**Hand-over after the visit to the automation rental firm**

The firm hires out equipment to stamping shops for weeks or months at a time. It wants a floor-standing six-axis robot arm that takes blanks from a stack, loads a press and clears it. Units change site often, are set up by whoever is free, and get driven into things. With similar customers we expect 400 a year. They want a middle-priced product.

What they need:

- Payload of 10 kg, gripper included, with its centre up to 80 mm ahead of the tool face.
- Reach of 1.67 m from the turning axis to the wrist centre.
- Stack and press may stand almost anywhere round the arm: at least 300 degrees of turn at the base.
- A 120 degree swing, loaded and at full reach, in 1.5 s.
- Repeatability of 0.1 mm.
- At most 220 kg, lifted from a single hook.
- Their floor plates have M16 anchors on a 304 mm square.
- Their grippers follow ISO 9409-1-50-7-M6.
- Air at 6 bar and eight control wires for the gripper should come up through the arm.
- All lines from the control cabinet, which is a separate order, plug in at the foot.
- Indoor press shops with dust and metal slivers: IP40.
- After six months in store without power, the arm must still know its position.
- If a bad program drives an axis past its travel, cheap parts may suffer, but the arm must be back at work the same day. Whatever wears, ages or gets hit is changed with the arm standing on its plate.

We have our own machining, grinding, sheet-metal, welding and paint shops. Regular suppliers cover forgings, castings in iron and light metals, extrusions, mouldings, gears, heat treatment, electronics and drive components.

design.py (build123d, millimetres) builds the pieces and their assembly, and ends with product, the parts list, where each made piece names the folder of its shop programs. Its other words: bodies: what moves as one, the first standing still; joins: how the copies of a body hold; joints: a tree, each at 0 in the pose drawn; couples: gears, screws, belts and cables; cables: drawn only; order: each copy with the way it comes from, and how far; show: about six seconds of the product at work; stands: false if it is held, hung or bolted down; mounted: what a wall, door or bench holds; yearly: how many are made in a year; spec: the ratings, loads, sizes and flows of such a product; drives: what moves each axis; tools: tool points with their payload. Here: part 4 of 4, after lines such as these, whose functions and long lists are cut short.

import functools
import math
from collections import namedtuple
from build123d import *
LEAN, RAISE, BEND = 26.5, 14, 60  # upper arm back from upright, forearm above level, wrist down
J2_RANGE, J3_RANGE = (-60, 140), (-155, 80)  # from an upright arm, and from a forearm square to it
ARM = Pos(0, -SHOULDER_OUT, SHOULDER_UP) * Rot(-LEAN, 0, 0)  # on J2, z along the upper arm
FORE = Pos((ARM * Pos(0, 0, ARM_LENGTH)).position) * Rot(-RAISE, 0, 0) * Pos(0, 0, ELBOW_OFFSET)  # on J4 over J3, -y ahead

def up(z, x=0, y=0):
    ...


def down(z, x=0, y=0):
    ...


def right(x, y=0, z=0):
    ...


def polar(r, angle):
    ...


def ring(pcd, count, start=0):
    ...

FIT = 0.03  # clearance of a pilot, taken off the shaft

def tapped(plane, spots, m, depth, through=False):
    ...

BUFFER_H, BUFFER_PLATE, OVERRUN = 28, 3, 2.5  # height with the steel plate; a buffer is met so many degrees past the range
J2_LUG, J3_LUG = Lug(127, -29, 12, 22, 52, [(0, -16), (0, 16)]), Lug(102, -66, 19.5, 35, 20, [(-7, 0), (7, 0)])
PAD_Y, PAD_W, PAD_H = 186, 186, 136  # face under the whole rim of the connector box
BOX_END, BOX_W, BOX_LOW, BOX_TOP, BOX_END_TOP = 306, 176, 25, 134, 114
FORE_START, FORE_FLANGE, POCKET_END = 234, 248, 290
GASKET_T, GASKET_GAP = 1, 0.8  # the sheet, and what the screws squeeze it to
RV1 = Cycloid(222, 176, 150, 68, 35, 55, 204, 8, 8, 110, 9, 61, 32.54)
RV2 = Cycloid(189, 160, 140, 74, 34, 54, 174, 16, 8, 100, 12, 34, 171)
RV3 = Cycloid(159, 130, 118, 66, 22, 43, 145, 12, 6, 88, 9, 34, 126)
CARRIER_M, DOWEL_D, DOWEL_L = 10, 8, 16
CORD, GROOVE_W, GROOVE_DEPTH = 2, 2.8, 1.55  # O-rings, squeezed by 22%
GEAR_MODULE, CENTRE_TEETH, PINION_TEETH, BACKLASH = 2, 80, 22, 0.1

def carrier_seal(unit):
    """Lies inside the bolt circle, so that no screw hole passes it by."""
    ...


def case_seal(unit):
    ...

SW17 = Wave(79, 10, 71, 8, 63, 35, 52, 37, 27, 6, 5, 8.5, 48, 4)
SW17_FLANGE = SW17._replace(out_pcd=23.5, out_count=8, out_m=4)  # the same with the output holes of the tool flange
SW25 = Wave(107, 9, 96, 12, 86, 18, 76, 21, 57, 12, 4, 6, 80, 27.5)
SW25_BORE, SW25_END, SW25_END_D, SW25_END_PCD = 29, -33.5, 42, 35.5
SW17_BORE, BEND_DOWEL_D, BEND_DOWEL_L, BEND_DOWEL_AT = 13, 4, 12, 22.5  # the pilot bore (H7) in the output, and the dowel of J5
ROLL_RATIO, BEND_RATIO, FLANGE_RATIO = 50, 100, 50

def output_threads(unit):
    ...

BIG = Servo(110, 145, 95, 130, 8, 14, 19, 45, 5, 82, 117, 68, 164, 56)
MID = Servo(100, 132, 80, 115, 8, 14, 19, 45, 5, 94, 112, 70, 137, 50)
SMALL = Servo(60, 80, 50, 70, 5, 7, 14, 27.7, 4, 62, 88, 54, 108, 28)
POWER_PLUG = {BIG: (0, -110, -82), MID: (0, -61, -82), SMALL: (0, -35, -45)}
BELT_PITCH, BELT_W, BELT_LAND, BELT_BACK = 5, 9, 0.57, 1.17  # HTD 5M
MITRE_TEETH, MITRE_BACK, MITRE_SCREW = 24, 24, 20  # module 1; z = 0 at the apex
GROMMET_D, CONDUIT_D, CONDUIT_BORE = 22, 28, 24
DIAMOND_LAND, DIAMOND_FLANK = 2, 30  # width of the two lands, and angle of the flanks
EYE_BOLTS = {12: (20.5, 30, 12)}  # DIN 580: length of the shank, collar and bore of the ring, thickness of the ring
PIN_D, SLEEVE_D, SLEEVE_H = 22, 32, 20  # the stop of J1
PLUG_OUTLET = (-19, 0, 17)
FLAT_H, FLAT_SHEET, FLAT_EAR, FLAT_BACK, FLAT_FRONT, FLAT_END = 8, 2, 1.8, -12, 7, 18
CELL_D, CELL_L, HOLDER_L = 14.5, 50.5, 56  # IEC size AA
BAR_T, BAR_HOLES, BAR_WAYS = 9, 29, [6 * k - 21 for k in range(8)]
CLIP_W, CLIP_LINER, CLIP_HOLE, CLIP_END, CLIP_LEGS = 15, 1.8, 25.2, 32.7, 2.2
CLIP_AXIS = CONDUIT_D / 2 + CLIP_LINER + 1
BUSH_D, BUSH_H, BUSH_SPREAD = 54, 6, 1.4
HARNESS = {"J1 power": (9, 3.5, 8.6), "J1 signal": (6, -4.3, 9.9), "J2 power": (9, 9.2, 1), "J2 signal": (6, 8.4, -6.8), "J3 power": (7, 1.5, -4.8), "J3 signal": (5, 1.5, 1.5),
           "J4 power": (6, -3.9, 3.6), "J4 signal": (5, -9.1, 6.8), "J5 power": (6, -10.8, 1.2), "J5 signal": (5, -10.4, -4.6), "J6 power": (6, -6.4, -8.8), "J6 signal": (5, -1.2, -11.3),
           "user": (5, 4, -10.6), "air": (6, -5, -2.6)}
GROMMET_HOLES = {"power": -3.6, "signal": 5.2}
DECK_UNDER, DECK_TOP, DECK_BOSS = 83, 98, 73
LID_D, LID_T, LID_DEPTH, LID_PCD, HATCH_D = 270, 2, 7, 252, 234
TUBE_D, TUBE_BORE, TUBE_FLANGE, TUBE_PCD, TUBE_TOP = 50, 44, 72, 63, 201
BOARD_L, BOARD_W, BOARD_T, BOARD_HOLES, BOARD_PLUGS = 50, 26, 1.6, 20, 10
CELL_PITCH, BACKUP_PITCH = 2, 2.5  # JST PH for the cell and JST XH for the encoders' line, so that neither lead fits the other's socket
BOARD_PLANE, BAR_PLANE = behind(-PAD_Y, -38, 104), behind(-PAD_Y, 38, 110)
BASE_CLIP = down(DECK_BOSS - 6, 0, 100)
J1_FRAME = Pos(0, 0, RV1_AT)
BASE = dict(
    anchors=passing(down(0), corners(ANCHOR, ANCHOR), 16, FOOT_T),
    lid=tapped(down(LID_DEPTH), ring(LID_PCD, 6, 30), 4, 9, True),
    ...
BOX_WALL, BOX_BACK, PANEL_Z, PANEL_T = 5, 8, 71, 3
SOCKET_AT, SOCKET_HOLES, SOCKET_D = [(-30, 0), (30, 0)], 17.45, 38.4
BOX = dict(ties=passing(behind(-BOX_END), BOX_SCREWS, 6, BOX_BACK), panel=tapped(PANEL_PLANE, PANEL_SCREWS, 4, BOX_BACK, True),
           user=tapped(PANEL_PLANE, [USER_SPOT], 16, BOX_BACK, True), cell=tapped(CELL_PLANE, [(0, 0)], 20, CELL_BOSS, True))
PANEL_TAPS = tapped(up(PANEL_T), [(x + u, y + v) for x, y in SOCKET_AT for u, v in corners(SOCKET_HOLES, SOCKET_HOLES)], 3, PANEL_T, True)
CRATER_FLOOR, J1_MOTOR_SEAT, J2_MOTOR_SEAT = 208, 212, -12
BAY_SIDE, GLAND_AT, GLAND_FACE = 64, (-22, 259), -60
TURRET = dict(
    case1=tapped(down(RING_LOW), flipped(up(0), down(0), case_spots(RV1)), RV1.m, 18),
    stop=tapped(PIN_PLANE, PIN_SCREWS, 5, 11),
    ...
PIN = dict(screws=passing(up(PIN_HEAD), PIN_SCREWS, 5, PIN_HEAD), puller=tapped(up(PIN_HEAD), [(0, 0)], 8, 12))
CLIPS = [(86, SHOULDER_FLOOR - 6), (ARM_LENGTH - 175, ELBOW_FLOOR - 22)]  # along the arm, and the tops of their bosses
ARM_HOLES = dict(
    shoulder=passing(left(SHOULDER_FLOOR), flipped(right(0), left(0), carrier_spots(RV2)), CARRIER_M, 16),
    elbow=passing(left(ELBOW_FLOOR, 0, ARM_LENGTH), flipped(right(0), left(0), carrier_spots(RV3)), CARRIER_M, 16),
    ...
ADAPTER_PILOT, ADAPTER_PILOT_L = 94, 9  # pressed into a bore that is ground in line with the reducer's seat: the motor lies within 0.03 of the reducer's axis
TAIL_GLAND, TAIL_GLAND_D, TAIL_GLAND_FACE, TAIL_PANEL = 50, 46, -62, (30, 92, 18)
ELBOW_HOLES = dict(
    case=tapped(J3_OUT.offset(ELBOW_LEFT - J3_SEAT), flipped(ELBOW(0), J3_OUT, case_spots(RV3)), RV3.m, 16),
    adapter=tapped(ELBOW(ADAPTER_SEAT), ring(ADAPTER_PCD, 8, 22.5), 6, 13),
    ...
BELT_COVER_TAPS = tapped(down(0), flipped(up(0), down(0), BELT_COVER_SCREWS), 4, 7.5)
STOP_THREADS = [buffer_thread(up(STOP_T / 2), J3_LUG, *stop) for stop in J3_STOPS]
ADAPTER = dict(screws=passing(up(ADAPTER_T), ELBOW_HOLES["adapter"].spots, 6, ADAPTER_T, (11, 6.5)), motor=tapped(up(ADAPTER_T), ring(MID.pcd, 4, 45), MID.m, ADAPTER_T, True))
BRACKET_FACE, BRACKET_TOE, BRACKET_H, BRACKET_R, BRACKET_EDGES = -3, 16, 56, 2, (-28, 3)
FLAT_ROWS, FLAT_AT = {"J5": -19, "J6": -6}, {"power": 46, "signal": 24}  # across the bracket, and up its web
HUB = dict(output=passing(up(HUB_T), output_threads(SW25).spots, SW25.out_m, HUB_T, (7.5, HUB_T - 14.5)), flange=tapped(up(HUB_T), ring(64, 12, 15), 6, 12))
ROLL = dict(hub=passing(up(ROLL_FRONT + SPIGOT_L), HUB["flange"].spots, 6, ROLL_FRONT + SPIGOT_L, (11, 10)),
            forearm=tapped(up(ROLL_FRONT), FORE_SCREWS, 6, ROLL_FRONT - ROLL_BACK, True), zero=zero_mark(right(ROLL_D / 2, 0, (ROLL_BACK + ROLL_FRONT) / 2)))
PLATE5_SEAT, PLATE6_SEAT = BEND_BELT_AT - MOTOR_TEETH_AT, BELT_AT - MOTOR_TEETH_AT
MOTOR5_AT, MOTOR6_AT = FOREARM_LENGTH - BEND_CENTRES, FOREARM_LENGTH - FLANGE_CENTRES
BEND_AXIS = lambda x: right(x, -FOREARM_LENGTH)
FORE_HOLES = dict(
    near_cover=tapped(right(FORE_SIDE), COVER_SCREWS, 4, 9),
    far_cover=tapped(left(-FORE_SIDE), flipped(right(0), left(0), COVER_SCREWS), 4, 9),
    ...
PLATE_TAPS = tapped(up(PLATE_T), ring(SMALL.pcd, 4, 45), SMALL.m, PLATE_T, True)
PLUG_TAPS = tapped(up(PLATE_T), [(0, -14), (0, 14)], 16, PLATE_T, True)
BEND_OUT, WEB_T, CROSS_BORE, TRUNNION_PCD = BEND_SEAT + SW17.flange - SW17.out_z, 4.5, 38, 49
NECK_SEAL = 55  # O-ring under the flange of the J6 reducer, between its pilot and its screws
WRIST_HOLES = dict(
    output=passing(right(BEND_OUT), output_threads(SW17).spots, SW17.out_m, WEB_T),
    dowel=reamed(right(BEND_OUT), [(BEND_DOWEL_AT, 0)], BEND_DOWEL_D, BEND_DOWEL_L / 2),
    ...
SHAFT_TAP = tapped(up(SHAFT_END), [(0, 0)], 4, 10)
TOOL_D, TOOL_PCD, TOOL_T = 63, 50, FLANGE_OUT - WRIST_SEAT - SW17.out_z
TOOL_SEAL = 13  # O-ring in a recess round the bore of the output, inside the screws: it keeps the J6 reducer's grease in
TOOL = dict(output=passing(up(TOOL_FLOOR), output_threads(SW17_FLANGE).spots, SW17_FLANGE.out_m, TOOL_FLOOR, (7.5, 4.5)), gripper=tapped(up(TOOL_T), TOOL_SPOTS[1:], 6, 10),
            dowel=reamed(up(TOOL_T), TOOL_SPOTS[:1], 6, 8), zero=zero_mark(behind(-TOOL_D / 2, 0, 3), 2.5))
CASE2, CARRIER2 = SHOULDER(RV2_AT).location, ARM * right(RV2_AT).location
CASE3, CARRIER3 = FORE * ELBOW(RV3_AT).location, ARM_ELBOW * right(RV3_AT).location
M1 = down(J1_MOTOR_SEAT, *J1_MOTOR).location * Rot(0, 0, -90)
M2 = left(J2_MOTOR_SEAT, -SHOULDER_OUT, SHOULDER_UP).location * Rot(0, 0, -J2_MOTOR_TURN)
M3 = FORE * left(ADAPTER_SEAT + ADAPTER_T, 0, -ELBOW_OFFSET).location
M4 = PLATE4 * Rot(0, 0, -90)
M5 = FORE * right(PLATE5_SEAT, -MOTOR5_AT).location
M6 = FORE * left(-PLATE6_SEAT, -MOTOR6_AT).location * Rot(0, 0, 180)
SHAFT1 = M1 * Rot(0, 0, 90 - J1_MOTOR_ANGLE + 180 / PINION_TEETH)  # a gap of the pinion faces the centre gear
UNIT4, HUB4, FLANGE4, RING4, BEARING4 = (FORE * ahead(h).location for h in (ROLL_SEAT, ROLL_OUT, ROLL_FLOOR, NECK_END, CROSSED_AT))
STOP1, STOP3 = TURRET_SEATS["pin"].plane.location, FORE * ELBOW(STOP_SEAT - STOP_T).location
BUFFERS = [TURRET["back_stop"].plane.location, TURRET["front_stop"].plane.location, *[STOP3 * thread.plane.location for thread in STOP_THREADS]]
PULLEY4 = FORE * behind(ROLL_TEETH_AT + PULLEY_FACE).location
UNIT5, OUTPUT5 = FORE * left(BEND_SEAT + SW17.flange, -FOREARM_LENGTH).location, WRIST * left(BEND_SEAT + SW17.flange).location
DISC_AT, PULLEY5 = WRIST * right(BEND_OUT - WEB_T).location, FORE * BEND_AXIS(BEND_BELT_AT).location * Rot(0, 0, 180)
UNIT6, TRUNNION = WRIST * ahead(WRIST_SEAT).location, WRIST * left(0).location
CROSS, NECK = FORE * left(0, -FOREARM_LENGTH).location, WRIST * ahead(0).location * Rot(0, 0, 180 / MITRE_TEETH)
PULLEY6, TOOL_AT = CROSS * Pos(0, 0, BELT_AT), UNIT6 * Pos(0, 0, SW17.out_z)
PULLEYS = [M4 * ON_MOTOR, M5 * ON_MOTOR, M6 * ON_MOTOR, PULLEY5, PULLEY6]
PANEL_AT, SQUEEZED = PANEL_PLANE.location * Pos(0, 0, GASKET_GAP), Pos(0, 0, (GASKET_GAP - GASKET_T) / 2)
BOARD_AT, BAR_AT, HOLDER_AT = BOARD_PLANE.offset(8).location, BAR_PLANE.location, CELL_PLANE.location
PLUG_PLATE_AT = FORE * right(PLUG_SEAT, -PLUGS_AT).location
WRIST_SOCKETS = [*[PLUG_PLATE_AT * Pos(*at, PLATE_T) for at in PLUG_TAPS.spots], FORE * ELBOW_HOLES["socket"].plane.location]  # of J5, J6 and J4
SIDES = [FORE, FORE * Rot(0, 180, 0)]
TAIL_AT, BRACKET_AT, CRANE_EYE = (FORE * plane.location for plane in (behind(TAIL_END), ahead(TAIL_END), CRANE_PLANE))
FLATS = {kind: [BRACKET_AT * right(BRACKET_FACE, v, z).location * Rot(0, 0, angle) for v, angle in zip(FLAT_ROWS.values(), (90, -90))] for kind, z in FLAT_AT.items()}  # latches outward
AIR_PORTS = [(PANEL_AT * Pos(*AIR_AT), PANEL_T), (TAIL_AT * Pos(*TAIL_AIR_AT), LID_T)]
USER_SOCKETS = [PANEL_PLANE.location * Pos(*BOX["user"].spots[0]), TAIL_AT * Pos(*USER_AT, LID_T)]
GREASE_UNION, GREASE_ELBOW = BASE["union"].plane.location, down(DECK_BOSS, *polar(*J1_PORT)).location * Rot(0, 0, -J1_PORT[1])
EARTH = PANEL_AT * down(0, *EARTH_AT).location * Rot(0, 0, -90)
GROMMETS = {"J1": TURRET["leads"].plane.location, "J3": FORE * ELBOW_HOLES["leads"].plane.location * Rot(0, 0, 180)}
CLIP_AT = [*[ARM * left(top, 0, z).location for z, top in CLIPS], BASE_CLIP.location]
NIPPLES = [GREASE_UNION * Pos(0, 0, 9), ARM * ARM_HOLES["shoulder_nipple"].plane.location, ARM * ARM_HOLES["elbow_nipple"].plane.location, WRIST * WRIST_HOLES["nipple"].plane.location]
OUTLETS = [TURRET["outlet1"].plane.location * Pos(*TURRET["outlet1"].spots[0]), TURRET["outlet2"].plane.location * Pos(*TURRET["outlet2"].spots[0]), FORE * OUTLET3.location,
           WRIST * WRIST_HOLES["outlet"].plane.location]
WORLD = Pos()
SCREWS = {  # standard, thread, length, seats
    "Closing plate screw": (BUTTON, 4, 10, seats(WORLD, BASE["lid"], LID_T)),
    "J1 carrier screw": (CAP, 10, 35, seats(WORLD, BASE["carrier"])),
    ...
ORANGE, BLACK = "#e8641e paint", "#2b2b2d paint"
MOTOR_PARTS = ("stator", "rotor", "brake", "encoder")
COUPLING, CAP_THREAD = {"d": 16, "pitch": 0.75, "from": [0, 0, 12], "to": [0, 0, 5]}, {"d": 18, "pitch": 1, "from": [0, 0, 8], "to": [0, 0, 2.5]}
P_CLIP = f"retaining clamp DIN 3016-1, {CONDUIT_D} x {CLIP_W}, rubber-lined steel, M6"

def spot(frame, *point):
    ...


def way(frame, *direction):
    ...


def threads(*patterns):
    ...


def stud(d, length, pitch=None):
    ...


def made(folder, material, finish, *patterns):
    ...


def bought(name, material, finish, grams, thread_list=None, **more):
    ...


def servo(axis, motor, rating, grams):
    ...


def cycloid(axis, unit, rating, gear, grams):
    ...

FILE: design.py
def strain_wave(axis, unit, rating, grams, input_threads=None):
    name = f"strain wave reducer {rating}, sealed, {'without output bearing' if unit is SW25 else 'with crossed roller bearing'}"
    return {f"{axis} reducer case": bought(name, "alloy steel", "blackened steel", grams[0]),
            f"{axis} reducer output": bought(name, "bearing steel", "bright steel", grams[1], threads(output_threads(unit))),
            f"{axis} wave generator": bought(name, "alloy steel", "bright steel", grams[2], input_threads)}


def o_ring(inner):
    return {"bought": f"ORING {inner}x{CORD}", "material": "rubber NBR"}


def belt(length):
    return bought(f"timing belt round-tooth 5 mm, {BELT_W} wide, endless, {length} long", "rubber", "black rubber", round(0.03 * length), flexible=True)


PIECES = {
    "Base": made("base", "cast iron", BLACK, *BASE.values()),
    "Closing plate": made("closing_plate", "steel DC01", BLACK),
    "Cable tube": made("cable_tube", "steel C45", "blackened steel"),
    "Connector box": made("connector_box", "aluminium A356", BLACK, *BOX.values()),
    "Panel gasket": made("panel_gasket", "rubber NBR", "black rubber"),
    "Connector plate": made("connector_plate", "steel DC01", BLACK, PANEL_TAPS),
    "Battery board": made("battery_board", "FR4", "green plastic"),
    "Turret": made("turret", "ductile iron", ORANGE, *TURRET.values()),
    "Stop pin": made("stop_pin", "steel C45", "blackened steel", *PIN.values()),
    "J1 pinion": made("j1_pinion", "case-hardening steel 16MnCr5", "bright steel"),
    "Upper arm": made("upper_arm", "ductile iron", ORANGE, *ARM_HOLES.values()),
    "Elbow housing": made("elbow_housing", "aluminium A356", ORANGE, *ELBOW_HOLES.values()),
    "J3 stop": made("j3_stop", "mild steel S235", ORANGE, *STOP_THREADS),
    "Belt cover": made("belt_cover", "aluminium 6061-T6", ORANGE, BELT_COVER_TAPS),
    "Bearing ring": made("bearing_ring", "aluminium 6061-T6", ORANGE),
    "Roll hub": made("roll_hub", "steel C45", "blackened steel", *HUB.values()),
    "Plug plate": made("plug_plate", "mild steel S235", "zinc steel", PLUG_TAPS),
    "Motor adapter": made("motor_adapter", "steel C45", "blackened steel", *ADAPTER.values()),
    "Tail cover": made("tail_cover", "steel DC01", ORANGE),
    "Socket bracket": made("socket_bracket", "steel DC01", "zinc steel"),
    "Roll pulley": made("roll_pulley", "aluminium 6061-T6", "aluminium"),
    "Roll flange": made("roll_flange", "aluminium 6061-T6", ORANGE, *ROLL.values()),
    "Guard tube": made("guard_tube", "acetal (POM)", "white plastic"),
    "Forearm": made("forearm", "aluminium A356", ORANGE, *FORE_HOLES.values()),
    "Side cover": made("side_cover", "aluminium A356", BLACK),
    "Cover gasket": made("cover_gasket", "rubber NBR", "black rubber"),
    "Motor plate": made("motor_plate", "mild steel S235", "zinc steel", PLATE_TAPS),
    "Roll motor plate": made("roll_motor_plate", "mild steel S235", BLACK, PLATE_TAPS),
    "Motor pulley": made("motor_pulley", "aluminium 6061-T6", "aluminium"),
    "Wrist pulley": made("wrist_pulley", "aluminium 6061-T6", "aluminium"),
    "Pulley cap": made("pulley_cap", "steel DC01", "zinc steel"),
    "Wrist body": made("wrist_body", "aluminium A356", ORANGE, *WRIST_HOLES.values()),
    "Clamp disc": made("clamp_disc", "steel C45", "blackened steel"),
    "Trunnion": made("trunnion", "aluminium 7075-T6", "aluminium"),
    "Bevel shaft": made("bevel_shaft", "alloy steel 42CrMo4", "bright steel", SHAFT_TAP),
    "Bearing spacer": made("bearing_spacer", "aluminium 6061-T6", "aluminium"),
    "Tool flange": made("tool_flange", "steel C45", "blackened steel", *TOOL.values()),
    **servo("J1", BIG, "110 frame, 1.5 kW, 4.8 N m, 3000 rpm (5000 at most), 220 V 7 A", (3900, 1400, 1300, 300)),
    **servo("J2", BIG, "110 frame, 1.8 kW, 5.7 N m, 3000 rpm (5000 at most), 220 V 8 A", (4100, 1500, 1300, 300)),
    **servo("J3", MID, "100 frame, 1 kW, 3.2 N m, 3000 rpm (5000 at most), 220 V 5 A", (2500, 950, 850, 200)),
    **servo("J4", SMALL, "60 frame, 400 W, 1.27 N m, 3000 rpm (5000 at most), 220 V 2.5 A", (900, 300, 400, 80)),
    **servo("J5", SMALL, "60 frame, 200 W, 0.64 N m, 3000 rpm (5000 at most), 220 V 1.5 A", (600, 220, 400, 80)),
    **servo("J6", SMALL, "60 frame, 200 W, 0.64 N m, 3000 rpm (5000 at most), 220 V 1.5 A", (600, 220, 400, 80)),
    **cycloid("J1", RV1, "size 50C, hollow, 490 N m", "centre gear", (5900, 7000, 1900)),
    **cycloid("J2", RV2, "size 80N, 784 N m", "input gear", (2900, 6400, 300)),
    **cycloid("J3", RV3, "size 42N, 412 N m", "input gear", (2000, 4300, 350)),
    **strain_wave("J4", SW25, f"size 25, hollow, {ROLL_RATIO} to 1, 39 N m", (850, 300, 330), threads(tapped(down(SW25_END), ring(SW25_END_PCD, 6), 3, 6))),
    **strain_wave("J5", SW17, f"size 17, with input shaft and dowel hole, {BEND_RATIO} to 1, 24 N m", (420, 190, 110), threads(tapped(down(-18.7), [(0, 0)], 4, 11.7))),
    **strain_wave("J6", SW17_FLANGE, f"size 17, with output threads on a {SW17_FLANGE.out_pcd} circle, {FLANGE_RATIO} to 1, 16 N m", (420, 190, 70)),
    "J4 belt": belt(400), "J5 belt": belt(550), "J6 belt": belt(750),
    "Mitre gear": bought("mitre gear module 1, 24 teeth, bore 8, hardened", "steel", "blackened steel", 26, threads(tapped(right(9, 0, MITRE_SCREW), [(0, 0)], 4, 5))),
    "Set screw": {"bought": "ISO4026 M4x5"}, "Deck plug": {"bought": "ISO4026 M8x10"},
    # The seals of the shaft bearings and the trunnion's O-ring keep the grease in the room of the mitre gears
    **{f"Shaft bearing {part} ring": bought("ball bearing 6001-2RS, 12 x 28 x 8, with two contact seals", "bearing steel", "ground steel", grams) for part, grams in (("inner", 8), ("outer", 14))},
    **{f"Large bearing {part}": bought("thin section bearing 60 x 78 x 10, radial, 11.4 kN, 2RS with two contact seals", "bearing steel", "ground steel", grams)
       for part, grams in (("inner ring", 42.7), ("outer ring", 48.6), ("balls", 11.9))},
    # Bears 2080 N m of tilt; the forearm and payload bring 640 at the peak torque of J3
    **{f"J4 bearing {part} ring": bought("crossed roller bearing 80 x 120 x 16, split outer ring, 42.1 kN, with seals", "bearing steel", "ground steel", grams) for part, grams in (("inner", 298), ("outer", 402))},
    "Circlip": bought("internal circlip DIN472 28 x 1.2", "spring steel", "blackened steel", 2, flexible=True),
    "J1 lip seal": bought("rotary shaft seal 50 x 72 x 8, type A, nbr", "rubber NBR", "black rubber", 22),
    **{f"J{k} carrier O-ring": o_ring(carrier_seal(unit)) for k, unit in enumerate((RV1, RV2, RV3), 1)},
    **{f"J{k} case O-ring": o_ring(case_seal(unit)) for k, unit in enumerate((RV1, RV2, RV3), 1)},
    "Motor O-ring": o_ring(BIG.pilot), "J3 motor O-ring": o_ring(MID.pilot), "Adapter O-ring": o_ring(ADAPTER_PILOT), "Tube O-ring": o_ring(TUBE_D - 0.5), "Trunnion O-ring": o_ring(CROSS_BORE - 3.5),
    "J6 case O-ring": o_ring(NECK_SEAL), "J6 output O-ring": o_ring(TOOL_SEAL),
    "Gear key": bought("parallel key DIN6885 A 6 x 6 x 25, steel C45", "steel", "bright steel", 7),
    "Pulley key": bought("parallel key DIN6885 A 5 x 5 x 16, steel C45", "steel", "bright steel", 3),
    "Shaft key": bought("parallel key DIN6885 A 3 x 3 x 10, steel C45", "steel", "bright steel", 0.7),
    "Dowel": bought(f"diamond locating pin {DOWEL_D} x {DOWEL_L}, shank p6, head {DOWEL_D - FIT} with lands of {DIAMOND_LAND}, hardened and ground", "steel", "ground steel", 5),
    "J5 dowel": {"bought": f"ISO2338 {BEND_DOWEL_D}x{BEND_DOWEL_L}"},
    "J1 gear washer": bought("shaft end washer 6.6 x 24 x 2", "steel", "zinc steel", 7),
    "J6 input washer": bought("large or penny washer ISO7093 M4, 12 x 1, zinc steel", "steel", "zinc steel", 0.8),
    "Earth lock washer": bought("serrated lock washer M5, DIN 6798 A", "spring steel", "zinc steel", 0.3),
    "Earth lug": bought("tubular earth lug, ring terminal M5, 4 mm2", "copper", "tin", 1.5),
    "Earth bar": bought("earth terminal bar, 8 ways of 6 mm2", "brass", "brass", 38),
    **{name: bought(f"split cable grommet for leads of {HARNESS[axis + ' power'][0]} and {HARNESS[axis + ' signal'][0]}, 22 hole", "rubber NBR", "black rubber", 4)
       for name, axis in (("Grommet", "J1"), ("J3 grommet", "J3"))},
    "Crane eye": bought("eye bolt DIN580 M12, 340 kg, steel C15E", "steel", "blackened steel", 170, [stud(12, EYE_BOLTS[12][0])]),
    "Grease nipple": bought("grease nipple M6, DIN 71412 A, straight", "steel", "zinc steel", 3, [stud(6, 5.5)]),
    "Grease plug": bought("taper screw plug M6 x 1, steel, hexagon socket 3", "steel", "blackened steel", 1, [stud(6, 6)]),
    "Grease union": bought("bulkhead grease union M10, tapped M6, for 6 mm tube", "brass", "nickel", 16, [stud(10, 10), *threads(tapped(up(9), [(0, 0)], 6, 7))]),
    "Grease elbow": bought("swivelling grease elbow M6 for 6 mm tube", "brass", "nickel", 11, [stud(6, 5)]),
    "J1 buffer": bought(f"polyurethane sleeve {PIN_D} x {SLEEVE_D} x {SLEEVE_H}, 92 Shore A", "TPU", "#e8641e plastic", 10),
    **{name: bought(f"stop buffer {lug.wide} x {lug.deep} x {BUFFER_H}, polyurethane 95 Shore A on a steel plate, for two M4", "TPU", "#e8641e plastic", grams)
       for name, lug, grams in (("Stop buffer", J2_LUG, 57), ("J3 buffer", J3_LUG, 34))},
    "Harness bush": bought(f"split sealing insert 54 x 6 that grips {len(HARNESS)} leads", "rubber NBR", "black rubber", 14),
    "Clip band": bought(P_CLIP, "steel", "zinc steel", 16), "Clip liner": bought(P_CLIP, "rubber", "black rubber", 5),
    "Standoff": bought("hexagon standoff M3 x 8, male and female", "brass", "brass", 2, [stud(3, 6), *threads(tapped(up(8), [(0, 0)], 3, 6))]),
    "Motor socket": bought("round flange socket, size 24, 19 pins, 500 V 23 A, keyed", "aluminium", "grey steel", 70),
    "Encoder socket": bought("round flange socket, size 24, 61 pins, 500 V 7.5 A, keyed", "aluminium", "grey steel", 70),
    "User socket": bought("round panel socket M16, 8 pins, 60 V 2 A, keyed, with clip-in insert and cord grip", "brass", "nickel", 16, [stud(16, 8)]),
    "User socket nut": bought("panel nut M16 x 1.5, 19 across, 3 thick", "brass", "nickel", 3, threads(tapped(up(3), [(0, 0)], 16, 3))),
    "Wrist socket": bought("round hybrid panel socket M16, 4 pins 250 V 8 A and 10 pins 60 V 2 A, keyed, with clip-in insert and cord grip", "brass", "nickel", 18, [stud(16, 8), {**COUPLING, "male": True}]),
    "Wrist plug": bought("angled hybrid plug M16, 4 pins 250 V 8 A and 10 pins 60 V 2 A, keyed", "brass", "nickel", 20, [{**COUPLING, "male": False}]),
    **{f"Tail {kind} {half}": bought(f"two-row crimp {name}, 3 mm pitch, {ways} ways, 250 V 5 A, keyed", "PA6", "black plastic", grams)
       for kind, ways, grams in (("power", 4, 1.5), ("signal", 12, 3.5)) for half, name in (("socket", "socket with panel ears"), ("plug", "plug with latch and cord grip"))},
    "Cell holder": bought("panel holder for one AA cell, M20, with solder tags", "PA6", "black plastic", 12, [stud(20, 7), {**CAP_THREAD, "male": False}]),
    "Cell cap": bought("screw cap of the AA panel holder, with contact spring", "brass", "nickel", 25, [{**CAP_THREAD, "male": True}]),
    "Cell": bought("primary cell ER14505, size AA, 3.6 V 2.4 Ah", "steel", "purple plastic", 18),
    "Air port nut": {"bought": "ISO4035 M10"}, "Earth nut": {"bought": "ISO4032 M5"}, "Bracket nut": {"bought": "ISO4032 M4"},
    "Air port": bought("push-in bulkhead fitting M10 for 6 mm tube", "brass", "nickel", 14, [stud(10, 12)]),
    "Conduit fitting": bought("conduit fitting M32 for 28 conduit, with strain relief for the leads", "PA6", "black plastic", 20, [stud(32, 10)]),
    **{name: {"bought": f"{standard} M{m}x{length}", "finish": "blackened steel"} for name, (standard, m, length, _) in SCREWS.items()},
}


def copies(*names):
    """Every copy of a screw, the one copy of a piece, or a copy named in full."""
    return [copy for name in names for copy in ([f"{name}-{k + 1}" for k in range(len(SCREWS[name][3]))] if name in SCREWS else [name if name[-1].isdigit() else f"{name}-1"])]


def motor_case(axis):
    return [f"{axis} motor {part}" for part in MOTOR_PARTS if part != "rotor"] + [f"{axis} motor screw"]


def pulley_set(k):
    return f"Motor pulley-{k}" if k < 4 else f"Wrist pulley-{k - 3}", f"Pulley cap-{k}", f"Pulley screw-{k}"


def bevel_set(k):
    return f"Bevel shaft-{k}", f"Mitre gear-{k}", f"Set screw-{k}", f"Shaft key-{k + 1}", f"Shaft bearing inner ring-{2 * k - 1}", f"Shaft bearing inner ring-{2 * k}"


TAIL_PAIRS = [(f"Tail {kind} socket-{k}", f"Tail {kind} plug-{k}") for kind in FLATS for k in (1, 2)]
BODIES = {
    "base": copies("Base"),
    "turret": copies("Turret", "J1 reducer case", "J1 case O-ring", "J1 case screw", "J1 lip seal", "Large bearing outer ring-1", "Large bearing balls-1", "Stop pin", "J1 buffer", "J1 stop screw",
                     "Stop buffer-1", "Stop buffer-2", "J2 buffer screw", *motor_case("J1"), *motor_case("J2"),
                     "Motor O-ring-1", "Motor O-ring-2", "J2 reducer case", "J2 case O-ring", "J2 case screw", "Conduit fitting-1", "Grommet-1",
                     "Grease plug-1", "Grease plug-2", "Harness bush"),
    "J1 gear": copies("J1 centre gear", "Large bearing inner ring-1"),
    "J1 rotor": copies("J1 motor rotor", "J1 pinion", "J1 gear washer", "J1 gear screw", "Gear key-1"),
    "J2 rotor": copies("J2 motor rotor", "J2 input gear", "J2 gear screw", "Gear key-2"),
    "upper arm": copies("Upper arm", "J2 reducer carrier", "J3 reducer carrier", "J2 carrier O-ring", "J3 carrier O-ring", "J2 carrier screw", "J3 carrier screw", "Dowel-2", "Dowel-3",
                        "Grease nipple-2", "Grease nipple-3", "Clip band-1", "Clip band-2", "Clip liner-1", "Clip liner-2", "Clip screw-1", "Clip screw-2"),
    "elbow": copies("Elbow housing", "J3 reducer case", "J3 case O-ring", "J3 case screw", "Motor adapter", "Adapter screw", *motor_case("J3"), "J3 motor O-ring", *motor_case("J4"),
                    "Adapter O-ring", "Grease plug-3", "Roll motor plate", "J4 plate screw", "J4 reducer case", "J4 case screw",
                    "J4 belt", "Tail cover", "Tail cover screw", "Conduit fitting-2", "Air port-2", "Air port nut-2", "User socket-2", "User socket nut", "J3 grommet",
                    "J3 stop", "J3 stop screw", "J3 buffer-1", "J3 buffer-2", "J3 buffer screw", "Belt cover", "Belt cover screw", "J4 bearing outer ring", "Bearing ring", "Bearing ring screw",
                    "Crane eye", "Wrist socket-3", "Wrist plug-3", "Socket bracket", "Bracket screw", "Bracket nut-1", "Bracket nut-2", *[name for pair in TAIL_PAIRS for name in pair]),
    "J3 rotor": copies("J3 motor rotor", "J3 input gear", "J3 gear screw", "Gear key-3"),
    "J4 rotor": copies("J4 motor rotor", "Pulley key-1", *pulley_set(1)),
    "J4 input": copies("J4 wave generator", "Roll pulley", "Roll pulley screw"),
    "forearm": copies("Forearm", "J4 reducer output", "Roll flange", "Guard tube", "J4 output screw", "Forearm screw", "Side cover-1", "Side cover-2", "Cover gasket-1", "Cover gasket-2",
                      "Near cover screw", "Far cover screw", "Roll hub", "J4 bearing inner ring", "Roll flange screw",
                      "Plug plate", "Plug plate screw", "Wrist socket-1", "Wrist socket-2", "Wrist plug-1", "Wrist plug-2",
                      "Motor plate-1", "Motor plate-2", *motor_case("J5"), *motor_case("J6"), "J5 plate screw", "J6 plate screw", "J5 belt", "J6 belt", "J5 reducer case", "J5 case screw",
                      "Large bearing outer ring-2",
                      "Large bearing balls-2"),
    "J5 rotor": copies("J5 motor rotor", "Pulley key-2", *pulley_set(2)),
    "J5 input": copies("J5 wave generator", "Shaft key-1", *pulley_set(4)),
    "J6 rotor": copies("J6 motor rotor", "Pulley key-3", *pulley_set(3)),
    "wrist": copies("Wrist body", "J5 reducer output", "J5 output screw", "Clamp disc", "J5 dowel", "Trunnion", "Trunnion screw", "Circlip", "Large bearing inner ring-2", "J6 reducer case", "J6 case screw",
                    "J6 case O-ring", "Trunnion O-ring", "Grease nipple-4", "Grease plug-4", "Bearing spacer-1", "Bearing spacer-2", *[f"Shaft bearing outer ring-{k}" for k in range(1, 5)]),
    "cross shaft": copies(*bevel_set(1), *pulley_set(5)),
    "J6 input": copies(*bevel_set(2), "J6 wave generator", "J6 input washer", "J6 input screw"),
    "flange": copies("Tool flange", "J6 reducer output", "J6 output O-ring", "Tool flange screw"),
}


def hinge(name, on, moves, frame, travel=None):
    return {"name": name, "type": "hinge", "on": on, "moves": moves, "at": spot(frame, 0, 0, 0), "axis": way(frame, 0, 0, 1), **({"range": travel} if travel else {})}


FOLD = LEAN - RAISE  # the forearm stands so far below square to the upper arm
JOINTS = [
    hinge("J1", "base", "turret", J1_FRAME, [-170, 170]),
    hinge("J2", "turret", "upper arm", CASE2, [LEAN + end for end in J2_RANGE]),
    hinge("J3", "upper arm", "elbow", CASE3, [end - FOLD for end in J3_RANGE]),
    hinge("J4", "elbow", "forearm", UNIT4, [-170, 170]),
    hinge("J5", "forearm", "wrist", FORE * BEND_AXIS(0).location, [-120 - BEND, 120 - BEND]),
    hinge("J6", "wrist", "flange", UNIT6, [-360, 360]),
    *[hinge(body, on, body, frame) for body, on, frame in (
        ("J1 gear", "turret", J1_FRAME * Pos(0, 0, 80)), ("J1 rotor", "turret", M1), ("J2 rotor", "turret", M2), ("J3 rotor", "elbow", M3), ("J4 input", "elbow", UNIT4), ("J4 rotor", "elbow", M4),
        ("J5 input", "forearm", UNIT5), ("J5 rotor", "forearm", M5), ("J6 input", "wrist", NECK * Pos(0, 0, 46)), ("cross shaft", "wrist", CROSS * Pos(0, 0, 46)), ("J6 rotor", "forearm", M6))],
]


def couple(follows, drive, first, second, **how):
    return {"follows": follows, "drive": drive, "between": copies(first, second), **how}


COUPLES = [
    couple("J1 gear", "J1", "J1 centre gear", "J1 reducer carrier", ratio=-RV1.ratio, unit=True),
    couple("J1 rotor", "J1 gear", "J1 pinion", "J1 centre gear", ratio=CENTRE_TEETH / PINION_TEETH),
    couple("J2 rotor", "J2", "J2 input gear", "J2 reducer carrier", ratio=-RV2.ratio, unit=True),
    couple("J3 rotor", "J3", "J3 input gear", "J3 reducer carrier", ratio=RV3.ratio, unit=True),
    couple("J4 input", "J4", "J4 wave generator", "J4 reducer output", ratio=-ROLL_RATIO, unit=True),
    couple("J4 rotor", "J4 input", "Motor pulley-1", "Roll pulley", belt="J4 belt-1"),
    couple("J5 input", "J5", "J5 wave generator", "J5 reducer output", ratio=BEND_RATIO, unit=True),
    couple("J5 rotor", "J5 input", "Motor pulley-2", "Wrist pulley-1", belt="J5 belt-1"),
    couple("J6 input", "J6", "J6 wave generator", "J6 reducer output", ratio=-FLANGE_RATIO, unit=True),
    couple("cross shaft", "J6 input", "Mitre gear-1", "Mitre gear-2", ratio=-1),
    couple("J6 rotor", "cross shaft", "Motor pulley-3", "Wrist pulley-2", belt="J6 belt-1"),
]

# The lesser of motor x ratio x efficiency and the reducer's own rating
RATINGS = {"J1": (450, 1200, 145), "J2": (780, 1950, 105), "J3": (320, 960, 170), "J4": (39, 98, 300), "J5": (24, 54, 300), "J6": (16, 34, 500)}
DRIVES = [{"joint": axis, "by": copies(f"{axis} motor stator", f"{axis} motor rotor"), "rated": rated, "peak": peak, "speed": speed, "brake": True, **({"with": "J5"} if axis == "J6" else {})}
          for axis, (rated, peak, speed) in RATINGS.items()]


# ---------------------------------------------------------------- order of assembly
def put(names, frame=WORLD, direction=(0, 0, 1), travel=60):
    names = [names] if isinstance(names, str) else names
    return {"put": [name for one in names for name in ([one] if one[0] == "@" else copies(one))], "from": way(frame, *direction), "travel": travel}


def first(*names):
    return {"put": copies(*names)}


def fasten(name, travel=None):
    _, _, length, places = SCREWS[name]
    return put(name, places[0], travel=travel or length + 2)


def pocket_screws(k):
    """Two of the forearm's screws go sideways into their pocket, then home."""
    out = [*polar(50, 90 * k), 0]
    return {"put": [f"Forearm screw-{2 * k + n}" for n in (1, 2)], "path": [way(FLANGE4, 0, 0, SCREWS["Forearm screw"][2] + 1), way(FLANGE4, *out)]}


def air_port(k, plate, frame, *more):
    return {"group": plate, "steps": [first(plate), put(f"Air port-{k}", frame, travel=20), put(f"Air port nut-{k}", frame, BACK, 20), *more]}


def bearing(size, k):
    return [f"{size} bearing {part}-{k}" for part in ("inner ring", "outer ring", "balls") if f"{size} bearing {part}" in PIECES]


BACK, SIDE = (0, 0, -1), (1, 0, 0)

def motor(axis):
    return first(*[f"{axis} motor {part}" for part in MOTOR_PARTS])


def fit_pulley(k):
    return put(pulley_set(k)[0], PULLEYS[k - 1], travel=26)


def belt_motor(axis, k, frame, plate):
    return {"group": f"{axis} motor", "steps": [motor(axis), put(plate, frame, travel=35), fasten(f"{axis} motor screw", 125), put(f"Pulley key-{k}", frame, SIDE, 10), fit_pulley(k)]}


def bevel_shaft(k, frame, *more):
    return {"group": f"bevel shaft {k}", "steps": [
        first(f"Bevel shaft-{k}"), put(bearing("Shaft", 2 * k - 1), frame, BACK, 35), put(f"Bearing spacer-{k}", frame, travel=45),
        put(bearing("Shaft", 2 * k), frame, travel=30), put(f"Shaft key-{k + 1}", frame, SIDE, 10), *more]}


def fit_mitre(k, frame):
    return put(f"Mitre gear-{k}", frame, BACK, 20), put(f"Set screw-{k}", frame, SIDE, 10)


def fit_belt(axis, *pulleys):
    """The endless belt is slipped over its pulleys while their caps are off; the motor is then drawn out to tension it, and its plate is screwed down."""
    caps = [put(name, PULLEYS[k - 1], travel=26) for k in pulleys for name in pulley_set(k)[1:]]
    return {"put": copies(f"{axis} belt"), "in_place": "wound"}, *caps, fasten(f"{axis} plate screw")


def fit_clip(k):
    return put([f"Clip band-{k}", f"Clip liner-{k}"], CLIP_AT[k - 1]), put(f"Clip screw-{k}", CLIP_AT[k - 1], travel=14)


def fit_buffers(name, screw, places):
    return [step for k, place in enumerate(places, 1) for step in (put(f"{name}-{k}", place, travel=12), put([f"{screw}-{2 * k - n}" for n in (1, 0)], place, travel=BUFFER_H + 10))]


ORDER = [
    # The centre gear comes loose with its reducer; it stands on the press's table to take its bearing, and is then lowered into the carrier
    {"group": "centre gear", "steps": [first("J1 centre gear"), put(bearing("Large", 1))]},
    {"group": "J1 unit", "steps": [first("J1 reducer case", "J1 reducer carrier"), put("@centre gear"), put("J1 case O-ring")]},
    {"group": "stop pin", "steps": [first("Stop pin"), put("J1 buffer", STOP1, BACK, 25)]},
    {"group": "turret", "steps": [first("Turret"), put("Harness bush", WORLD, BACK, 70), put("J1 lip seal", WORLD, BACK), put("@J1 unit", WORLD, BACK, 70), fasten("J1 case screw"),
                                  *fit_buffers("Stop buffer", "J2 buffer screw", BUFFERS[:2]), put("J1 carrier O-ring", WORLD, BACK, 10)]},
    {"group": "foot", "steps": [first("Base"), put(["Dowel-1", *[f"Deck plug-{k}" for k in range(1, 5)]]), put("Grease union", GREASE_UNION, travel=20), put("Grease nipple-1", GREASE_UNION, travel=10),
                                put("@turret", travel=70), fasten("J1 carrier screw"), put("Tube O-ring", WORLD, BACK, 20), put("Cable tube", WORLD, BACK, 220),
                                fasten("Cable tube screw"), put("Grease elbow", GREASE_ELBOW, travel=90), *fit_clip(3), put("Closing plate", WORLD, BACK, 20), fasten("Closing plate screw")]},
    {"put": ["@foot"]}, put("@stop pin", STOP1, travel=135), fasten("J1 stop screw"),
    {"put": ["Grease plug-1"], "path": [[0, 0, 40], [130, 0, 0]]}, put("Grease plug-2", CASE2, travel=110),
    {"group": "J1 motor", "steps": [motor("J1"), put("Motor O-ring-1", M1), put("Gear key-1", SHAFT1, SIDE, 10), put("J1 pinion", M1), put("J1 gear washer", M1), fasten("J1 gear screw")]},
    put("@J1 motor", travel=380), fasten("J1 motor screw"),
    {"group": "J2 unit", "steps": [first("J2 reducer case", "J2 reducer carrier", "J2 input gear"), put("J2 case O-ring", CASE2)]},
    put("@J2 unit", CASE2, BACK, 70), fasten("J2 case screw"),
    {"group": "J2 motor", "steps": [motor("J2"), put("Motor O-ring-2", M2), put("Gear key-2", M2, SIDE, 10)]},
    put("@J2 motor", M2, BACK, 190), fasten("J2 motor screw"), fasten("J2 gear screw"),
    {"group": "arm", "steps": [first("Upper arm"), put(["Dowel-2", "Dowel-3"], CASE2)]},
    put("J2 carrier O-ring", CASE2, BACK, 20), put("@arm", CASE2, BACK, 90), fasten("J2 carrier screw"),
    {"group": "J3 unit", "steps": [first("J3 reducer case", "J3 reducer carrier", "J3 input gear"), put("J3 case O-ring", CASE3)]},
    {"group": "J3 motor", "steps": [motor("J3"), put("J3 motor O-ring", M3), put("Gear key-3", M3, SIDE, 10)]},
    {"group": "J4 unit", "steps": [first("J4 reducer case", "J4 reducer output", "J4 wave generator"), put("Roll pulley", PULLEY4), fasten("Roll pulley screw")]},
    belt_motor("J4", 1, M4, "Roll motor plate"),
    {"group": "J3 stop", "steps": [first("J3 stop"), *fit_buffers("J3 buffer", "J3 buffer screw", BUFFERS[2:])]},
    {"group": "elbow", "steps": [
        first("Elbow housing"), put("Crane eye", CRANE_EYE, travel=25), put("@J3 unit", CASE3, BACK, 110), fasten("J3 case screw"), put("Adapter O-ring", CASE3, travel=20), put("Motor adapter", CASE3), fasten("Adapter screw"),
        put("@J3 motor", CASE3), fasten("J3 motor screw"), fasten("J3 gear screw"), put("Grease plug-3", OUTLETS[2], travel=10),
        put("@J3 stop", CASE3, BACK, 20), fasten("J3 stop screw"), put("J3 carrier O-ring", CASE3, BACK, 20),
        put("@J4 unit", UNIT4, travel=110), fasten("J4 case screw"), put("@J4 motor", M4, BACK, 50), *fit_belt("J4", 1), put("Belt cover", UNIT4, travel=45), fasten("Belt cover screw"),
        put("Roll hub", UNIT4), fasten("J4 output screw"), put(["J4 bearing inner ring", "J4 bearing outer ring"], UNIT4), put("Bearing ring", UNIT4), fasten("Bearing ring screw"),
        put("Roll flange", UNIT4), fasten("Roll flange screw"), put("Guard tube", UNIT4, travel=135)]},
    put("@elbow", CASE3, travel=60), fasten("J3 carrier screw"), put(["Grease nipple-2", "Grease nipple-3", "Conduit fitting-1", "Conduit fitting-2", "Grommet-1"], CASE2, BACK, 20),
    put(["J3 grommet", "Wrist socket-3"], CASE2, travel=20), put("Wrist plug-3", CASE2, travel=15), *fit_clip(1), *fit_clip(2),
    bevel_shaft(1, CROSS), bevel_shaft(2, NECK, *fit_mitre(2, NECK)), belt_motor("J5", 2, M5, "Motor plate-1"), belt_motor("J6", 3, M6, "Motor plate-2"),
    # The circlip is squeezed with pliers and springs open in its groove
    {"group": "trunnion", "steps": [first("Trunnion"), put("Trunnion O-ring", CROSS, BACK, 15), put("@bevel shaft 1", CROSS, BACK), {"put": ["Circlip-1"], "in_place": "opened"}, *fit_mitre(1, CROSS)]},
    {"group": "wrist body", "steps": [first("Wrist body"), put("J5 dowel", DISC_AT, travel=30)]},
    {"group": "tool flange", "steps": [first("Tool flange"), put("J6 output O-ring", UNIT6, BACK, 10)]},
    {"group": "forearm", "steps": [
        first("Forearm"), put(bearing("Large", 2), CROSS, travel=35), put("@wrist body", FORE, (0, -1, 0), 110),
        put(["J5 reducer case", "J5 reducer output", "J5 wave generator"], UNIT5, BACK), fasten("J5 case screw"), put("Clamp disc", DISC_AT, BACK, 110), fasten("J5 output screw"),
        put("@bevel shaft 2", NECK, travel=65), put("J6 case O-ring", UNIT6, travel=20), put(["J6 reducer case", "J6 reducer output", "J6 wave generator"], UNIT6, travel=30), fasten("J6 case screw"),
        put("J6 input washer", UNIT6), fasten("J6 input screw", 40), put("@tool flange", UNIT6), fasten("Tool flange screw"),
        put("@trunnion", CROSS, travel=75), fasten("Trunnion screw"), put("Shaft key-1", UNIT5, SIDE, 8), fit_pulley(4), fit_pulley(5),
        put("Grease nipple-4", NIPPLES[3], travel=8), put("Grease plug-4", OUTLETS[3], travel=8),
        put("@J5 motor", M5, travel=150), *fit_belt("J5", 2, 4), put("@J6 motor", M6, travel=150), *fit_belt("J6", 3, 5)]},
    put("@forearm", UNIT4), *[pocket_screws(k) for k in range(4)],
    {"group": "plug plate", "steps": [first("Plug plate"), put(["Wrist socket-1", "Wrist socket-2"], PLUG_PLATE_AT, travel=20)]},
    put("@plug plate", PLUG_PLATE_AT, travel=45), fasten("Plug plate screw"), put(["Wrist plug-1", "Wrist plug-2"], PLUG_PLATE_AT, travel=25),
    *[step for k, side in enumerate(SIDES, 1) for step in (put(f"Cover gasket-{k}", side, SIDE, 20), put(f"Side cover-{k}", side, SIDE, 20))], fasten("Near cover screw"), fasten("Far cover screw"),
    air_port(2, "Tail cover", TAIL_AT, put("User socket-2", TAIL_AT, travel=20), put("User socket nut", TAIL_AT, BACK, 20),
             put("Socket bracket", BRACKET_AT, travel=20), fasten("Bracket screw"), put(["Bracket nut-1", "Bracket nut-2"], BRACKET_AT, travel=10),
             put([socket for socket, _ in TAIL_PAIRS], FLATS["power"][0], BACK, 15), put([plug for _, plug in TAIL_PAIRS], FLATS["power"][0], travel=12)),
    put("@Tail cover", TAIL_AT, travel=BRACKET_H + 10), fasten("Tail cover screw"),
    put(["Standoff-1", "Standoff-2"], PANEL_AT, travel=20), put("Battery board", PANEL_AT, travel=20), fasten("Board screw"), put("Earth bar", PANEL_AT, travel=20), fasten("Earth bar screw"),
    put("Connector box", PANEL_AT, travel=40), fasten("Box screw"), put("User socket-1", PANEL_AT, travel=20), *[put(name, HOLDER_AT, travel=65) for name in ("Cell holder", "Cell", "Cell cap")],
    air_port(1, "Connector plate", PANEL_AT, put("Earth lock washer", EARTH), put("Earth lug", EARTH), fasten("Earth screw"), put("Earth nut", PANEL_AT),
             put(["Motor socket", "Encoder socket"], PANEL_AT, travel=30), fasten("Socket screw")),
    put("Panel gasket", PANEL_AT, travel=20), put("@Connector plate", PANEL_AT, travel=30), fasten("Connector plate screw"),
]

# ---------------------------------------------------------------- cables
# The controller stands in its own cabinet: 3 x 380 V, 4.5 kVA, six 220 V servo amplifiers, and a two-channel stop circuit that drops their contactors and the brake supply.
#   Motor socket, 220 V, 18 phases and the earth on 19 contacts of 23 A; one lead to each motor: J1 7 A and J2 8 A on 1.5 mm2, J3 5 A on 0.75 mm2, J4 2.5 A, J5 and J6 1.5 A on 0.5 mm2.
#     At the drives' peak torques, where the amplifiers limit them for a second at most: J1 19 A, J2 20 A, J3 15 A, J4 to J6 under 4 A.
#   Encoder socket, 56 of its 61 contacts:
#     5 V, 1.2 A, one lead to each encoder: a supply pair, an RS-485 pair, a pair from the motor's thermal protector to its amplifier's trip input, and a shield (42);
#     24 V, 3.5 A, a pair from each amplifier's brake relay to the spring-applied brake, which joins that motor's lead in the box (12);
#     3.6 V, 0.3 mA, from the battery board to a fourth pair in each encoder's lead, and to the controller's low-cell warning (2). The cell is changed from outside, with the controller on.
#   Earth: from the motor socket to the earth bar, which lies on the bare pad of the base; from there a core in each motor lead, and a strap to the connector plate.
#     The box stands on the same pad with its bare rim.
#   User sockets, 24 V, 2 A: eight cores from the box to the tail cover, for the gripper's valve and its sensors.
#   Air, 6 bar: from the port in the connector plate to the port in the tail cover, for the gripper's ejector.
# All leads are torsion cable for 360 degrees a metre. Between the grips at the ends of a twist they lie loose; the points between only say where they rest.
#   J1: 700 mm or more from the clip in the base, round a loop and up the cable tube, to the bush in the turret: 245 degrees a metre.
#   J3: 600 mm of conduit from the upper clip to the elbow's fitting, which keeps a radius of three diameters over the whole range.
#   J4: 580 mm or more from the plugs in the tail, round a coil and through the guard tube, to the wrist sockets: 295 degrees a metre.
# The nine leads for the elbow and beyond lie round the air tube. From the turret to the elbow housing they run in the conduit, which two clips hold in the upper arm.
# There are two harnesses, each made up and tested on the bench, and no contact is crimped in the arm.
#   The main one is built on the connector plate and drawn in from the base, one end after another: the flat sockets for the tail, and the contact inserts of the round plugs and sockets,
#     which clip into their shells afterwards. Bush, grommets and conduit are split.
#   The wrist's is built on the plug plate, and its flat plugs are passed back through the guard tube. An axis whose encoder was unplugged is zeroed again with the pin gauge.
FRAMES = {"base": WORLD, "turret": WORLD, "upper arm": ARM, "elbow": FORE, "forearm": FORE}
EAST, WEST, FORWARD, REARWARD, RISE = (1, 0, 0), (-1, 0, 0), (0, -1, 0), (0, 1, 0), (0, 0, 1)
SOCKET_BACK, BUNDLE_R = BOX_END + GASKET_GAP + PANEL_T - 16, 8.4
POWER, SIGNAL, AIR, EARTHED = "black rubber", "dark grey plastic", "blue plastic", "yellow plastic"


def on(body, *points):
    return [[body, spot(FRAMES[body], *point), way(FRAMES[body], *Vector(direction).normalized())] for point, direction in points]


def cable(d, finish, *runs):
    return {"d": d, "finish": finish, "through": [point for run in runs for point in run]}


def from_socket(x, z):
    return on("base", ((x, SOCKET_BACK, z), FORWARD))


def mouth(body, frame, point, direction):
    """A point and a direction in the frame of a plug or fitting."""
    return [[body, spot(frame, *point), way(frame, *direction)]]


def beside(route, side):
    """Follows a route at a distance, without twist; side: where it lies at the route's first point."""
    points, last = [], Vector(*route[0][2])
    for body, point, direction in route:
        along = Vector(*direction)
        side, last = side - (last + along) * (side.dot(along) / (1 + last.dot(along))), along
        points.append([body, [round(c, 2) for c in Vector(*point) + side], direction])
    return points


CLIP_Z = BASE_CLIP.origin.Z - CLIP_AXIS
BASE_LOOP = on("base", ((0, 205, CLIP_Z), FORWARD), ((0, BASE_CLIP.origin.Y - CLIP_W / 2, CLIP_Z), FORWARD), ((54, 36, 37), (1, -0.35, -0.15)), ((112, -24, 38), FORWARD), ((14, -115, 36), WEST),
               ((-98, -52, 31), REARWARD), ((-46, 0, 27), EAST), ((0, 0, DECK_BOSS), RISE))
# The leads to the tail cover lie in a bow and a coil, so that it can be drawn out with its bracket
TAIL_BOW = on("elbow", ((-4, -52, -16), (1, 0.2, -0.55)), ((22, -18, -26), (0, 1, 0.1)), ((0, 20, -11), (-0.9, 1, 0.3)))
TAIL_COIL = on("elbow", ((0, 32, -38), (-1, -0.6, 0)), ((-36, -2, 2), (0, -0.6, 1)), ((0, -40, 34), (0.8, -1, -0.1)), ((9, -80, 8), (-0.3, -1, -0.5)), ((0, -112, 0), FORWARD))
CONDUIT = [
    *on("turret", ((GLAND_FACE - 18, *GLAND_AT), WEST), ((-152, -48, 252), (-0.65, -0.74, 0.15)), ((-176, -106, 312), (0.1, -0.5, 0.86))),
    *on("upper arm", ((-156, 2, 5), (0.2, -0.1, 1)), ((CLIPS[0][1] - CLIP_AXIS, 0, CLIPS[0][0]), RISE), ((-118, 0, 230), RISE), ((-118, 0, 450), RISE), ((CLIPS[1][1] - CLIP_AXIS, 0, CLIPS[1][0]), RISE),
        ((-174, 67, 682), (-0.3, 1, 0.85))),
    *on("elbow", ((-199, 121, -58), (-0.05, -0.3, 1)), ((-191, 66, 8), (0.2, -0.95, 0.45)), ((-151, -22, 12), (1, -1, -0.3)), ((TAIL_GLAND_FACE - 18, -TAIL_GLAND, 0), EAST)),
]
BUNDLE = on("turret", ((0, 0, CRATER_FLOOR), RISE), ((GLAND_FACE + 14, *GLAND_AT), WEST)) + CONDUIT + on("elbow", ((TAIL_GLAND_FACE + 14, -TAIL_GLAND, 0), EAST))
ROUND_AIR = list(HARNESS)[4:-1]
FLAT_BEND, FLAT_DROP = {"power": 36, "signal": 43}, {"power": 62, "signal": 80}


def in_base(name):
    """From its socket through the clip, round the loop and up the cable tube to the bush."""
    _, x, y = HARNESS[name]
    loop = beside(BASE_LOOP[::-1], Vector(x, y))[::-1]
    u, _, v = loop[0][1]
    start = {"user": mouth("base", USER_SOCKETS[0], (0, 0, -16), BACK), "air": mouth("base", AIR_PORTS[0][0], (0, 0, PANEL_T - 12), BACK)}.get(name)
    start = start or from_socket(u - SOCKET_AT["signal" in name][0], v - CLIP_Z + PANEL_Z)
    return start + loop + on("turret", *[((BUSH_SPREAD * x, BUSH_SPREAD * y, z), RISE) for z in (CRATER_FLOOR - BUSH_H, CRATER_FLOOR)])


def in_conduit(name, onward=()):
    """From its socket to the tail."""
    sizes, k = [HARNESS[other][0] for other in ROUND_AIR], ROUND_AIR.index(name)
    return in_base(name) + beside([*BUNDLE, *onward], Vector(*polar(BUNDLE_R, 360 * (sum(sizes[:k]) + sizes[k] / 2) / sum(sizes) - 33)))[1:]


def to_grommet(kind):
    frame, y = GROMMETS["J3"], GROMMET_HOLES[kind]
    return in_conduit(f"J3 {kind}") + on("elbow", ((y - 5, 16, 16 - y / 2), (0.35, 1, 0))) + mouth("elbow", frame, (0, y, -11), RISE) + mouth("elbow", frame, (0, y, 1.5), RISE)


def to_roll_socket(kind, z):
    return in_conduit(f"J4 {kind}") + on("elbow", ((3, -8, 5 + z), (0.3, 1, 0))) + mouth("elbow", WRIST_SOCKETS[2], (0, z, -16), RISE)


def to_tail(axis, kind):
    return in_conduit(f"{axis} {kind}", TAIL_BOW) + on("elbow", ((-FLAT_BEND[kind], 63, FLAT_ROWS[axis]), REARWARD)) + mouth("elbow", FLATS[kind][axis == "J6"], (0, 0, FLAT_BACK), RISE)


def to_wrist(axis, kind, x, z):
    """From its plug in the tail, round the coil and through the guard tube to a wrist socket."""
    k = axis == "J6"
    coil = beside(TAIL_COIL[::-1], Vector(*spot(FORE, x, 0, z)) - FORE.position)[::-1]
    start = mouth("elbow", FLATS[kind][k], (0, 0, FLAT_END), RISE) + on("elbow", ((FLAT_BEND[kind] - 2, FLAT_DROP[kind], FLAT_ROWS[axis] - 7), (-0.1, -1, -0.4)))
    return start + coil + on("forearm", ((x, -FORE_FLANGE - 6, z), FORWARD), ((x, -335, 2 * z), FORWARD)) + mouth("forearm", WRIST_SOCKETS[k], (-0.7 * x, 0, -16), RISE)


def to_plug(socket, z, body="forearm"):
    return mouth(body, socket, (PLUG_OUTLET[0], z, PLUG_OUTLET[2]), EAST)


def to_bar(k):
    return on("base", ((BAR_PLANE.origin.X + BAR_WAYS[k], PAD_Y + 22, 88), FORWARD)) + mouth("base", BAR_AT, (-BAR_WAYS[k], -4.5, 4), REARWARD)


def lead(name, *runs):
    return cable(HARNESS[name][0], POWER if "power" in name else AIR if name == "air" else SIGNAL, *runs)


CABLES = [
    lead("J1 power", in_base("J1 power"), on("turret", ((4, 0, 274), (-0.45, -0.45, 1))), *[mouth("turret", GROMMETS["J1"], (0, GROMMET_HOLES["power"], z), RISE) for z in (-18, 4)],
         on("turret", ((-111, 7, 277), (-0.5, 0.6, -1)), ((-129, 64, 250), (-0.1, 1, 0.25)), (spot(M1, *POWER_PLUG[BIG]), RISE))),
    lead("J1 signal", in_base("J1 signal"), on("turret", ((-2, 5, 286), (-0.4, -0.65, 1))), *[mouth("turret", GROMMETS["J1"], (0, GROMMET_HOLES["signal"], z), RISE) for z in (-18, 4)],
         on("turret", ((-104, 30, 328), (-0.2, 1, 0.3)), ((-105, 75, 347), (0.15, 1, 0.2)), (spot(M1, 0, -55, -138), EAST))),
    lead("J2 power", in_base("J2 power"), on("turret", ((12, -49, 305), (-0.4, -1, 0.9)), ((28, -101, 347), (1, -0.8, 0.6)), (spot(M2, *POWER_PLUG[BIG]), EAST))),
    lead("J2 signal", in_base("J2 signal"),
         on("turret", ((7, -50, 325), (0, -0.5, 1)), ((50, -79, 386), (1, -0.35, 0.65)), ((94, -109, 405), (0.8, -1, 0.25)), (spot(M2, 0, -47, -129), (0.6, -0.8, 0)))),
    lead("J3 power", to_grommet("power"), on("elbow", ((93, 71, -19), (0.45, -0.1, -1)), ((60, 65, -92), (-1, 0.1, -0.85)), ((74, 71, -191), (1, -0.1, -0.55)), ((120, 21, -211), FORWARD))),
    lead("J3 signal", to_grommet("signal"), on("elbow", ((85, 77, -21), (0.6, 0.15, -1)), ((60, 77, -92), (-0.8, -0.25, -1)), ((98, 66, -175), (1, 0, -0.25)), ((164, 10, -194), FORWARD))),
    lead("J4 power", to_roll_socket("power", 3)), lead("J4 signal", to_roll_socket("signal", -3)),
    # The J4 motor's own leads, to their plug on the side of the tail
    lead("J4 power", on("elbow", ((93, -51, 0), (-0.4, 1, 0)), ((80, -12, 3), (-0.25, 1, 0))), to_plug(WRIST_SOCKETS[2], 3, "elbow")),
    lead("J4 signal", on("elbow", ((94, -10, 0), REARWARD)), to_plug(WRIST_SOCKETS[2], -3, "elbow")),
    *[lead(f"{axis} {kind}", to_tail(axis, kind)) for axis in FLAT_ROWS for kind in FLATS],
    lead("J5 power", to_wrist("J5", "power", 4.5, -4.5)), lead("J5 signal", to_wrist("J5", "signal", -4.5, -4.5)),
    lead("J6 power", to_wrist("J6", "power", 4.5, 4.5)), lead("J6 signal", to_wrist("J6", "signal", -4.5, 4.5)),
    # The wrist motors' own leads come out beside the J6 motor, to their plugs under the near cover
    lead("J5 power", on("forearm", ((PLATE5_SEAT - 45, 8 - MOTOR5_AT, -35), REARWARD), ((42, -468, -37), (1, 0.75, 0.15)), ((64, -442, -26), (0.45, 1, 0.6))), to_plug(WRIST_SOCKETS[0], 3)),
    lead("J5 signal", on("forearm", ((PLATE5_SEAT - 80, 7 - MOTOR5_AT, -35), REARWARD), ((12, -465, -38), (1, 0.35, -0.15)), ((40, -456, -37), (1, 0.5, 0.2)), ((60, -439, -29), (0.7, 1, 0.5))), to_plug(WRIST_SOCKETS[0], -3)),
    lead("J6 power", on("forearm", ((-5, -8 - MOTOR6_AT, 35), FORWARD), ((11, -473, 35), (1, -0.45, 0)), ((46, -467, 36), (1, 0.85, 0)), ((67, -444, 30), (0.5, 1, -0.6))), to_plug(WRIST_SOCKETS[1], -3)),
    lead("J6 signal", on("forearm", ((44, -MOTOR6_AT, 35), EAST), ((66, -429, 28), (0.65, 1, -0.6))), to_plug(WRIST_SOCKETS[1], 3)),
    lead("user", in_conduit("user", TAIL_BOW), on("elbow", ((-14, 70, 16), (0.2, 1, 0.3))), mouth("elbow", USER_SOCKETS[1], (0, 0, -16), RISE)),
    lead("air", in_base("air"), BUNDLE[1:], TAIL_BOW, on("elbow", ((-22, 70, 8), (0, 1, 0.2))), mouth("elbow", AIR_PORTS[1][0], (0, 0, LID_T - 12), RISE)),
    cable(CONDUIT_D, POWER, CONDUIT),
    cable(6, "white plastic", mouth("base", GREASE_ELBOW, (17, 0, 10), EAST), mouth("base", GREASE_UNION, (0, 0, -18), RISE)),  # grease for J1
    cable(5, SIGNAL, from_socket(-30, PANEL_Z - 15), on("base", ((0, SOCKET_BACK - 30, PANEL_Z - 24), EAST), ((30, SOCKET_BACK, PANEL_Z - 15), REARWARD))),  # the six brake pairs
    *[run for colour, v in (("red plastic", 1), ("black plastic", -1)) for run in (
        cable(1.6, colour, mouth("base", HOLDER_AT, (2.5 * v, 0, -HOLDER_L), BACK), on("base", ((-14 + 2 * v, 219, 86), (-0.2, 0.3, 1))), mouth("base", BOARD_AT, (-BOARD_PLUGS, v * CELL_PITCH / 2, 7), BACK)),
        cable(1.6, colour, mouth("base", BOARD_AT, (BOARD_PLUGS, v * BACKUP_PITCH / 2, 8), RISE), on("base", ((-30 + v * BACKUP_PITCH / 2, SOCKET_BACK, 87), REARWARD))))],
    *[cable(2.5, EARTHED, in_base(f"J{k} power")[:1], to_bar(k + 1)) for k in range(1, 7)], cable(3.5, EARTHED, from_socket(30, PANEL_Z + 16), to_bar(1)),
    cable(3.5, EARTHED, mouth("base", EARTH, (14, 0, 2.8), EAST), on("base", ((7, SOCKET_BACK - 10, 92), (0.3, -1, 0.3))), to_bar(0)),
]

product = {
    "name": "Six-axis press-tending robot arm, 10 kg",
    "yearly": 400,
    "pieces": PIECES,
    "bodies": BODIES,
    "joins": [
        # Of each ball bearing one ring is pressed, and the other slides in its seat
        ["Large bearing inner ring-1", "J1 centre gear-1", "press"], ["Large bearing outer ring-2", "Forearm-1", "press"],
        *[[f"Shaft bearing inner ring-{k}", f"Bevel shaft-{(k + 1) // 2}", "press"] for k in range(1, 5)],
        ["Dowel-1", "Base-1", "press"], ["Dowel-2", "Upper arm-1", "press"], ["Dowel-3", "Upper arm-1", "press"], ["J5 dowel-1", "Wrist body-1", "press"],
        ["Motor adapter-1", "Elbow housing-1", "press"],
        ["J1 buffer-1", "Stop pin-1", "press"], ["J1 lip seal-1", "Turret-1", "press"], ["Harness bush-1", "Turret-1", "press"],
        ["Grommet-1", "Turret-1", "press"], ["J3 grommet-1", "Elbow housing-1", "press"],
        *[join for socket, plug in TAIL_PAIRS for join in ([socket, "Socket bracket-1", "snap"], [plug, socket, "snap"])],
    ],
    "joints": JOINTS,
    "couples": COUPLES,
    "drives": DRIVES,
    "tools": [{"on": "Tool flange-1", "at": spot(TOOL_AT, 0, 0, TOOL_T), "payload_kg": 10}],
    "cables": CABLES,
    "order": ORDER,
    "show": [
        {"move": {"J1": -60, "J2": 62, "J3": 2, "J5": -20}, "seconds": 1.4},
        {"move": {"J2": 72, "J3": -2, "J5": -26}, "seconds": 0.5},
        {"move": {"J2": 50, "J3": -6, "J5": 0}, "seconds": 0.5},
        {"move": {"J1": 60, "J6": 180}, "seconds": 1.2},
        {"move": {"J2": 78, "J3": -48, "J5": 14}, "seconds": 0.8},
        {"move": {"J2": 30, "J3": 0, "J4": 90, "J5": -110, "J6": -90}, "seconds": 1},
        {"move": {"J1": 0, "J2": 0, "J3": 0, "J4": 0, "J5": 0, "J6": 0}, "seconds": 1},
    ],
    "stands": False,
    "mounted": ["Base-1"],
    "spec": {"grams": 185000, "ip": 40, "mates": [["Tool flange-1", "PCD 50"]]},
}
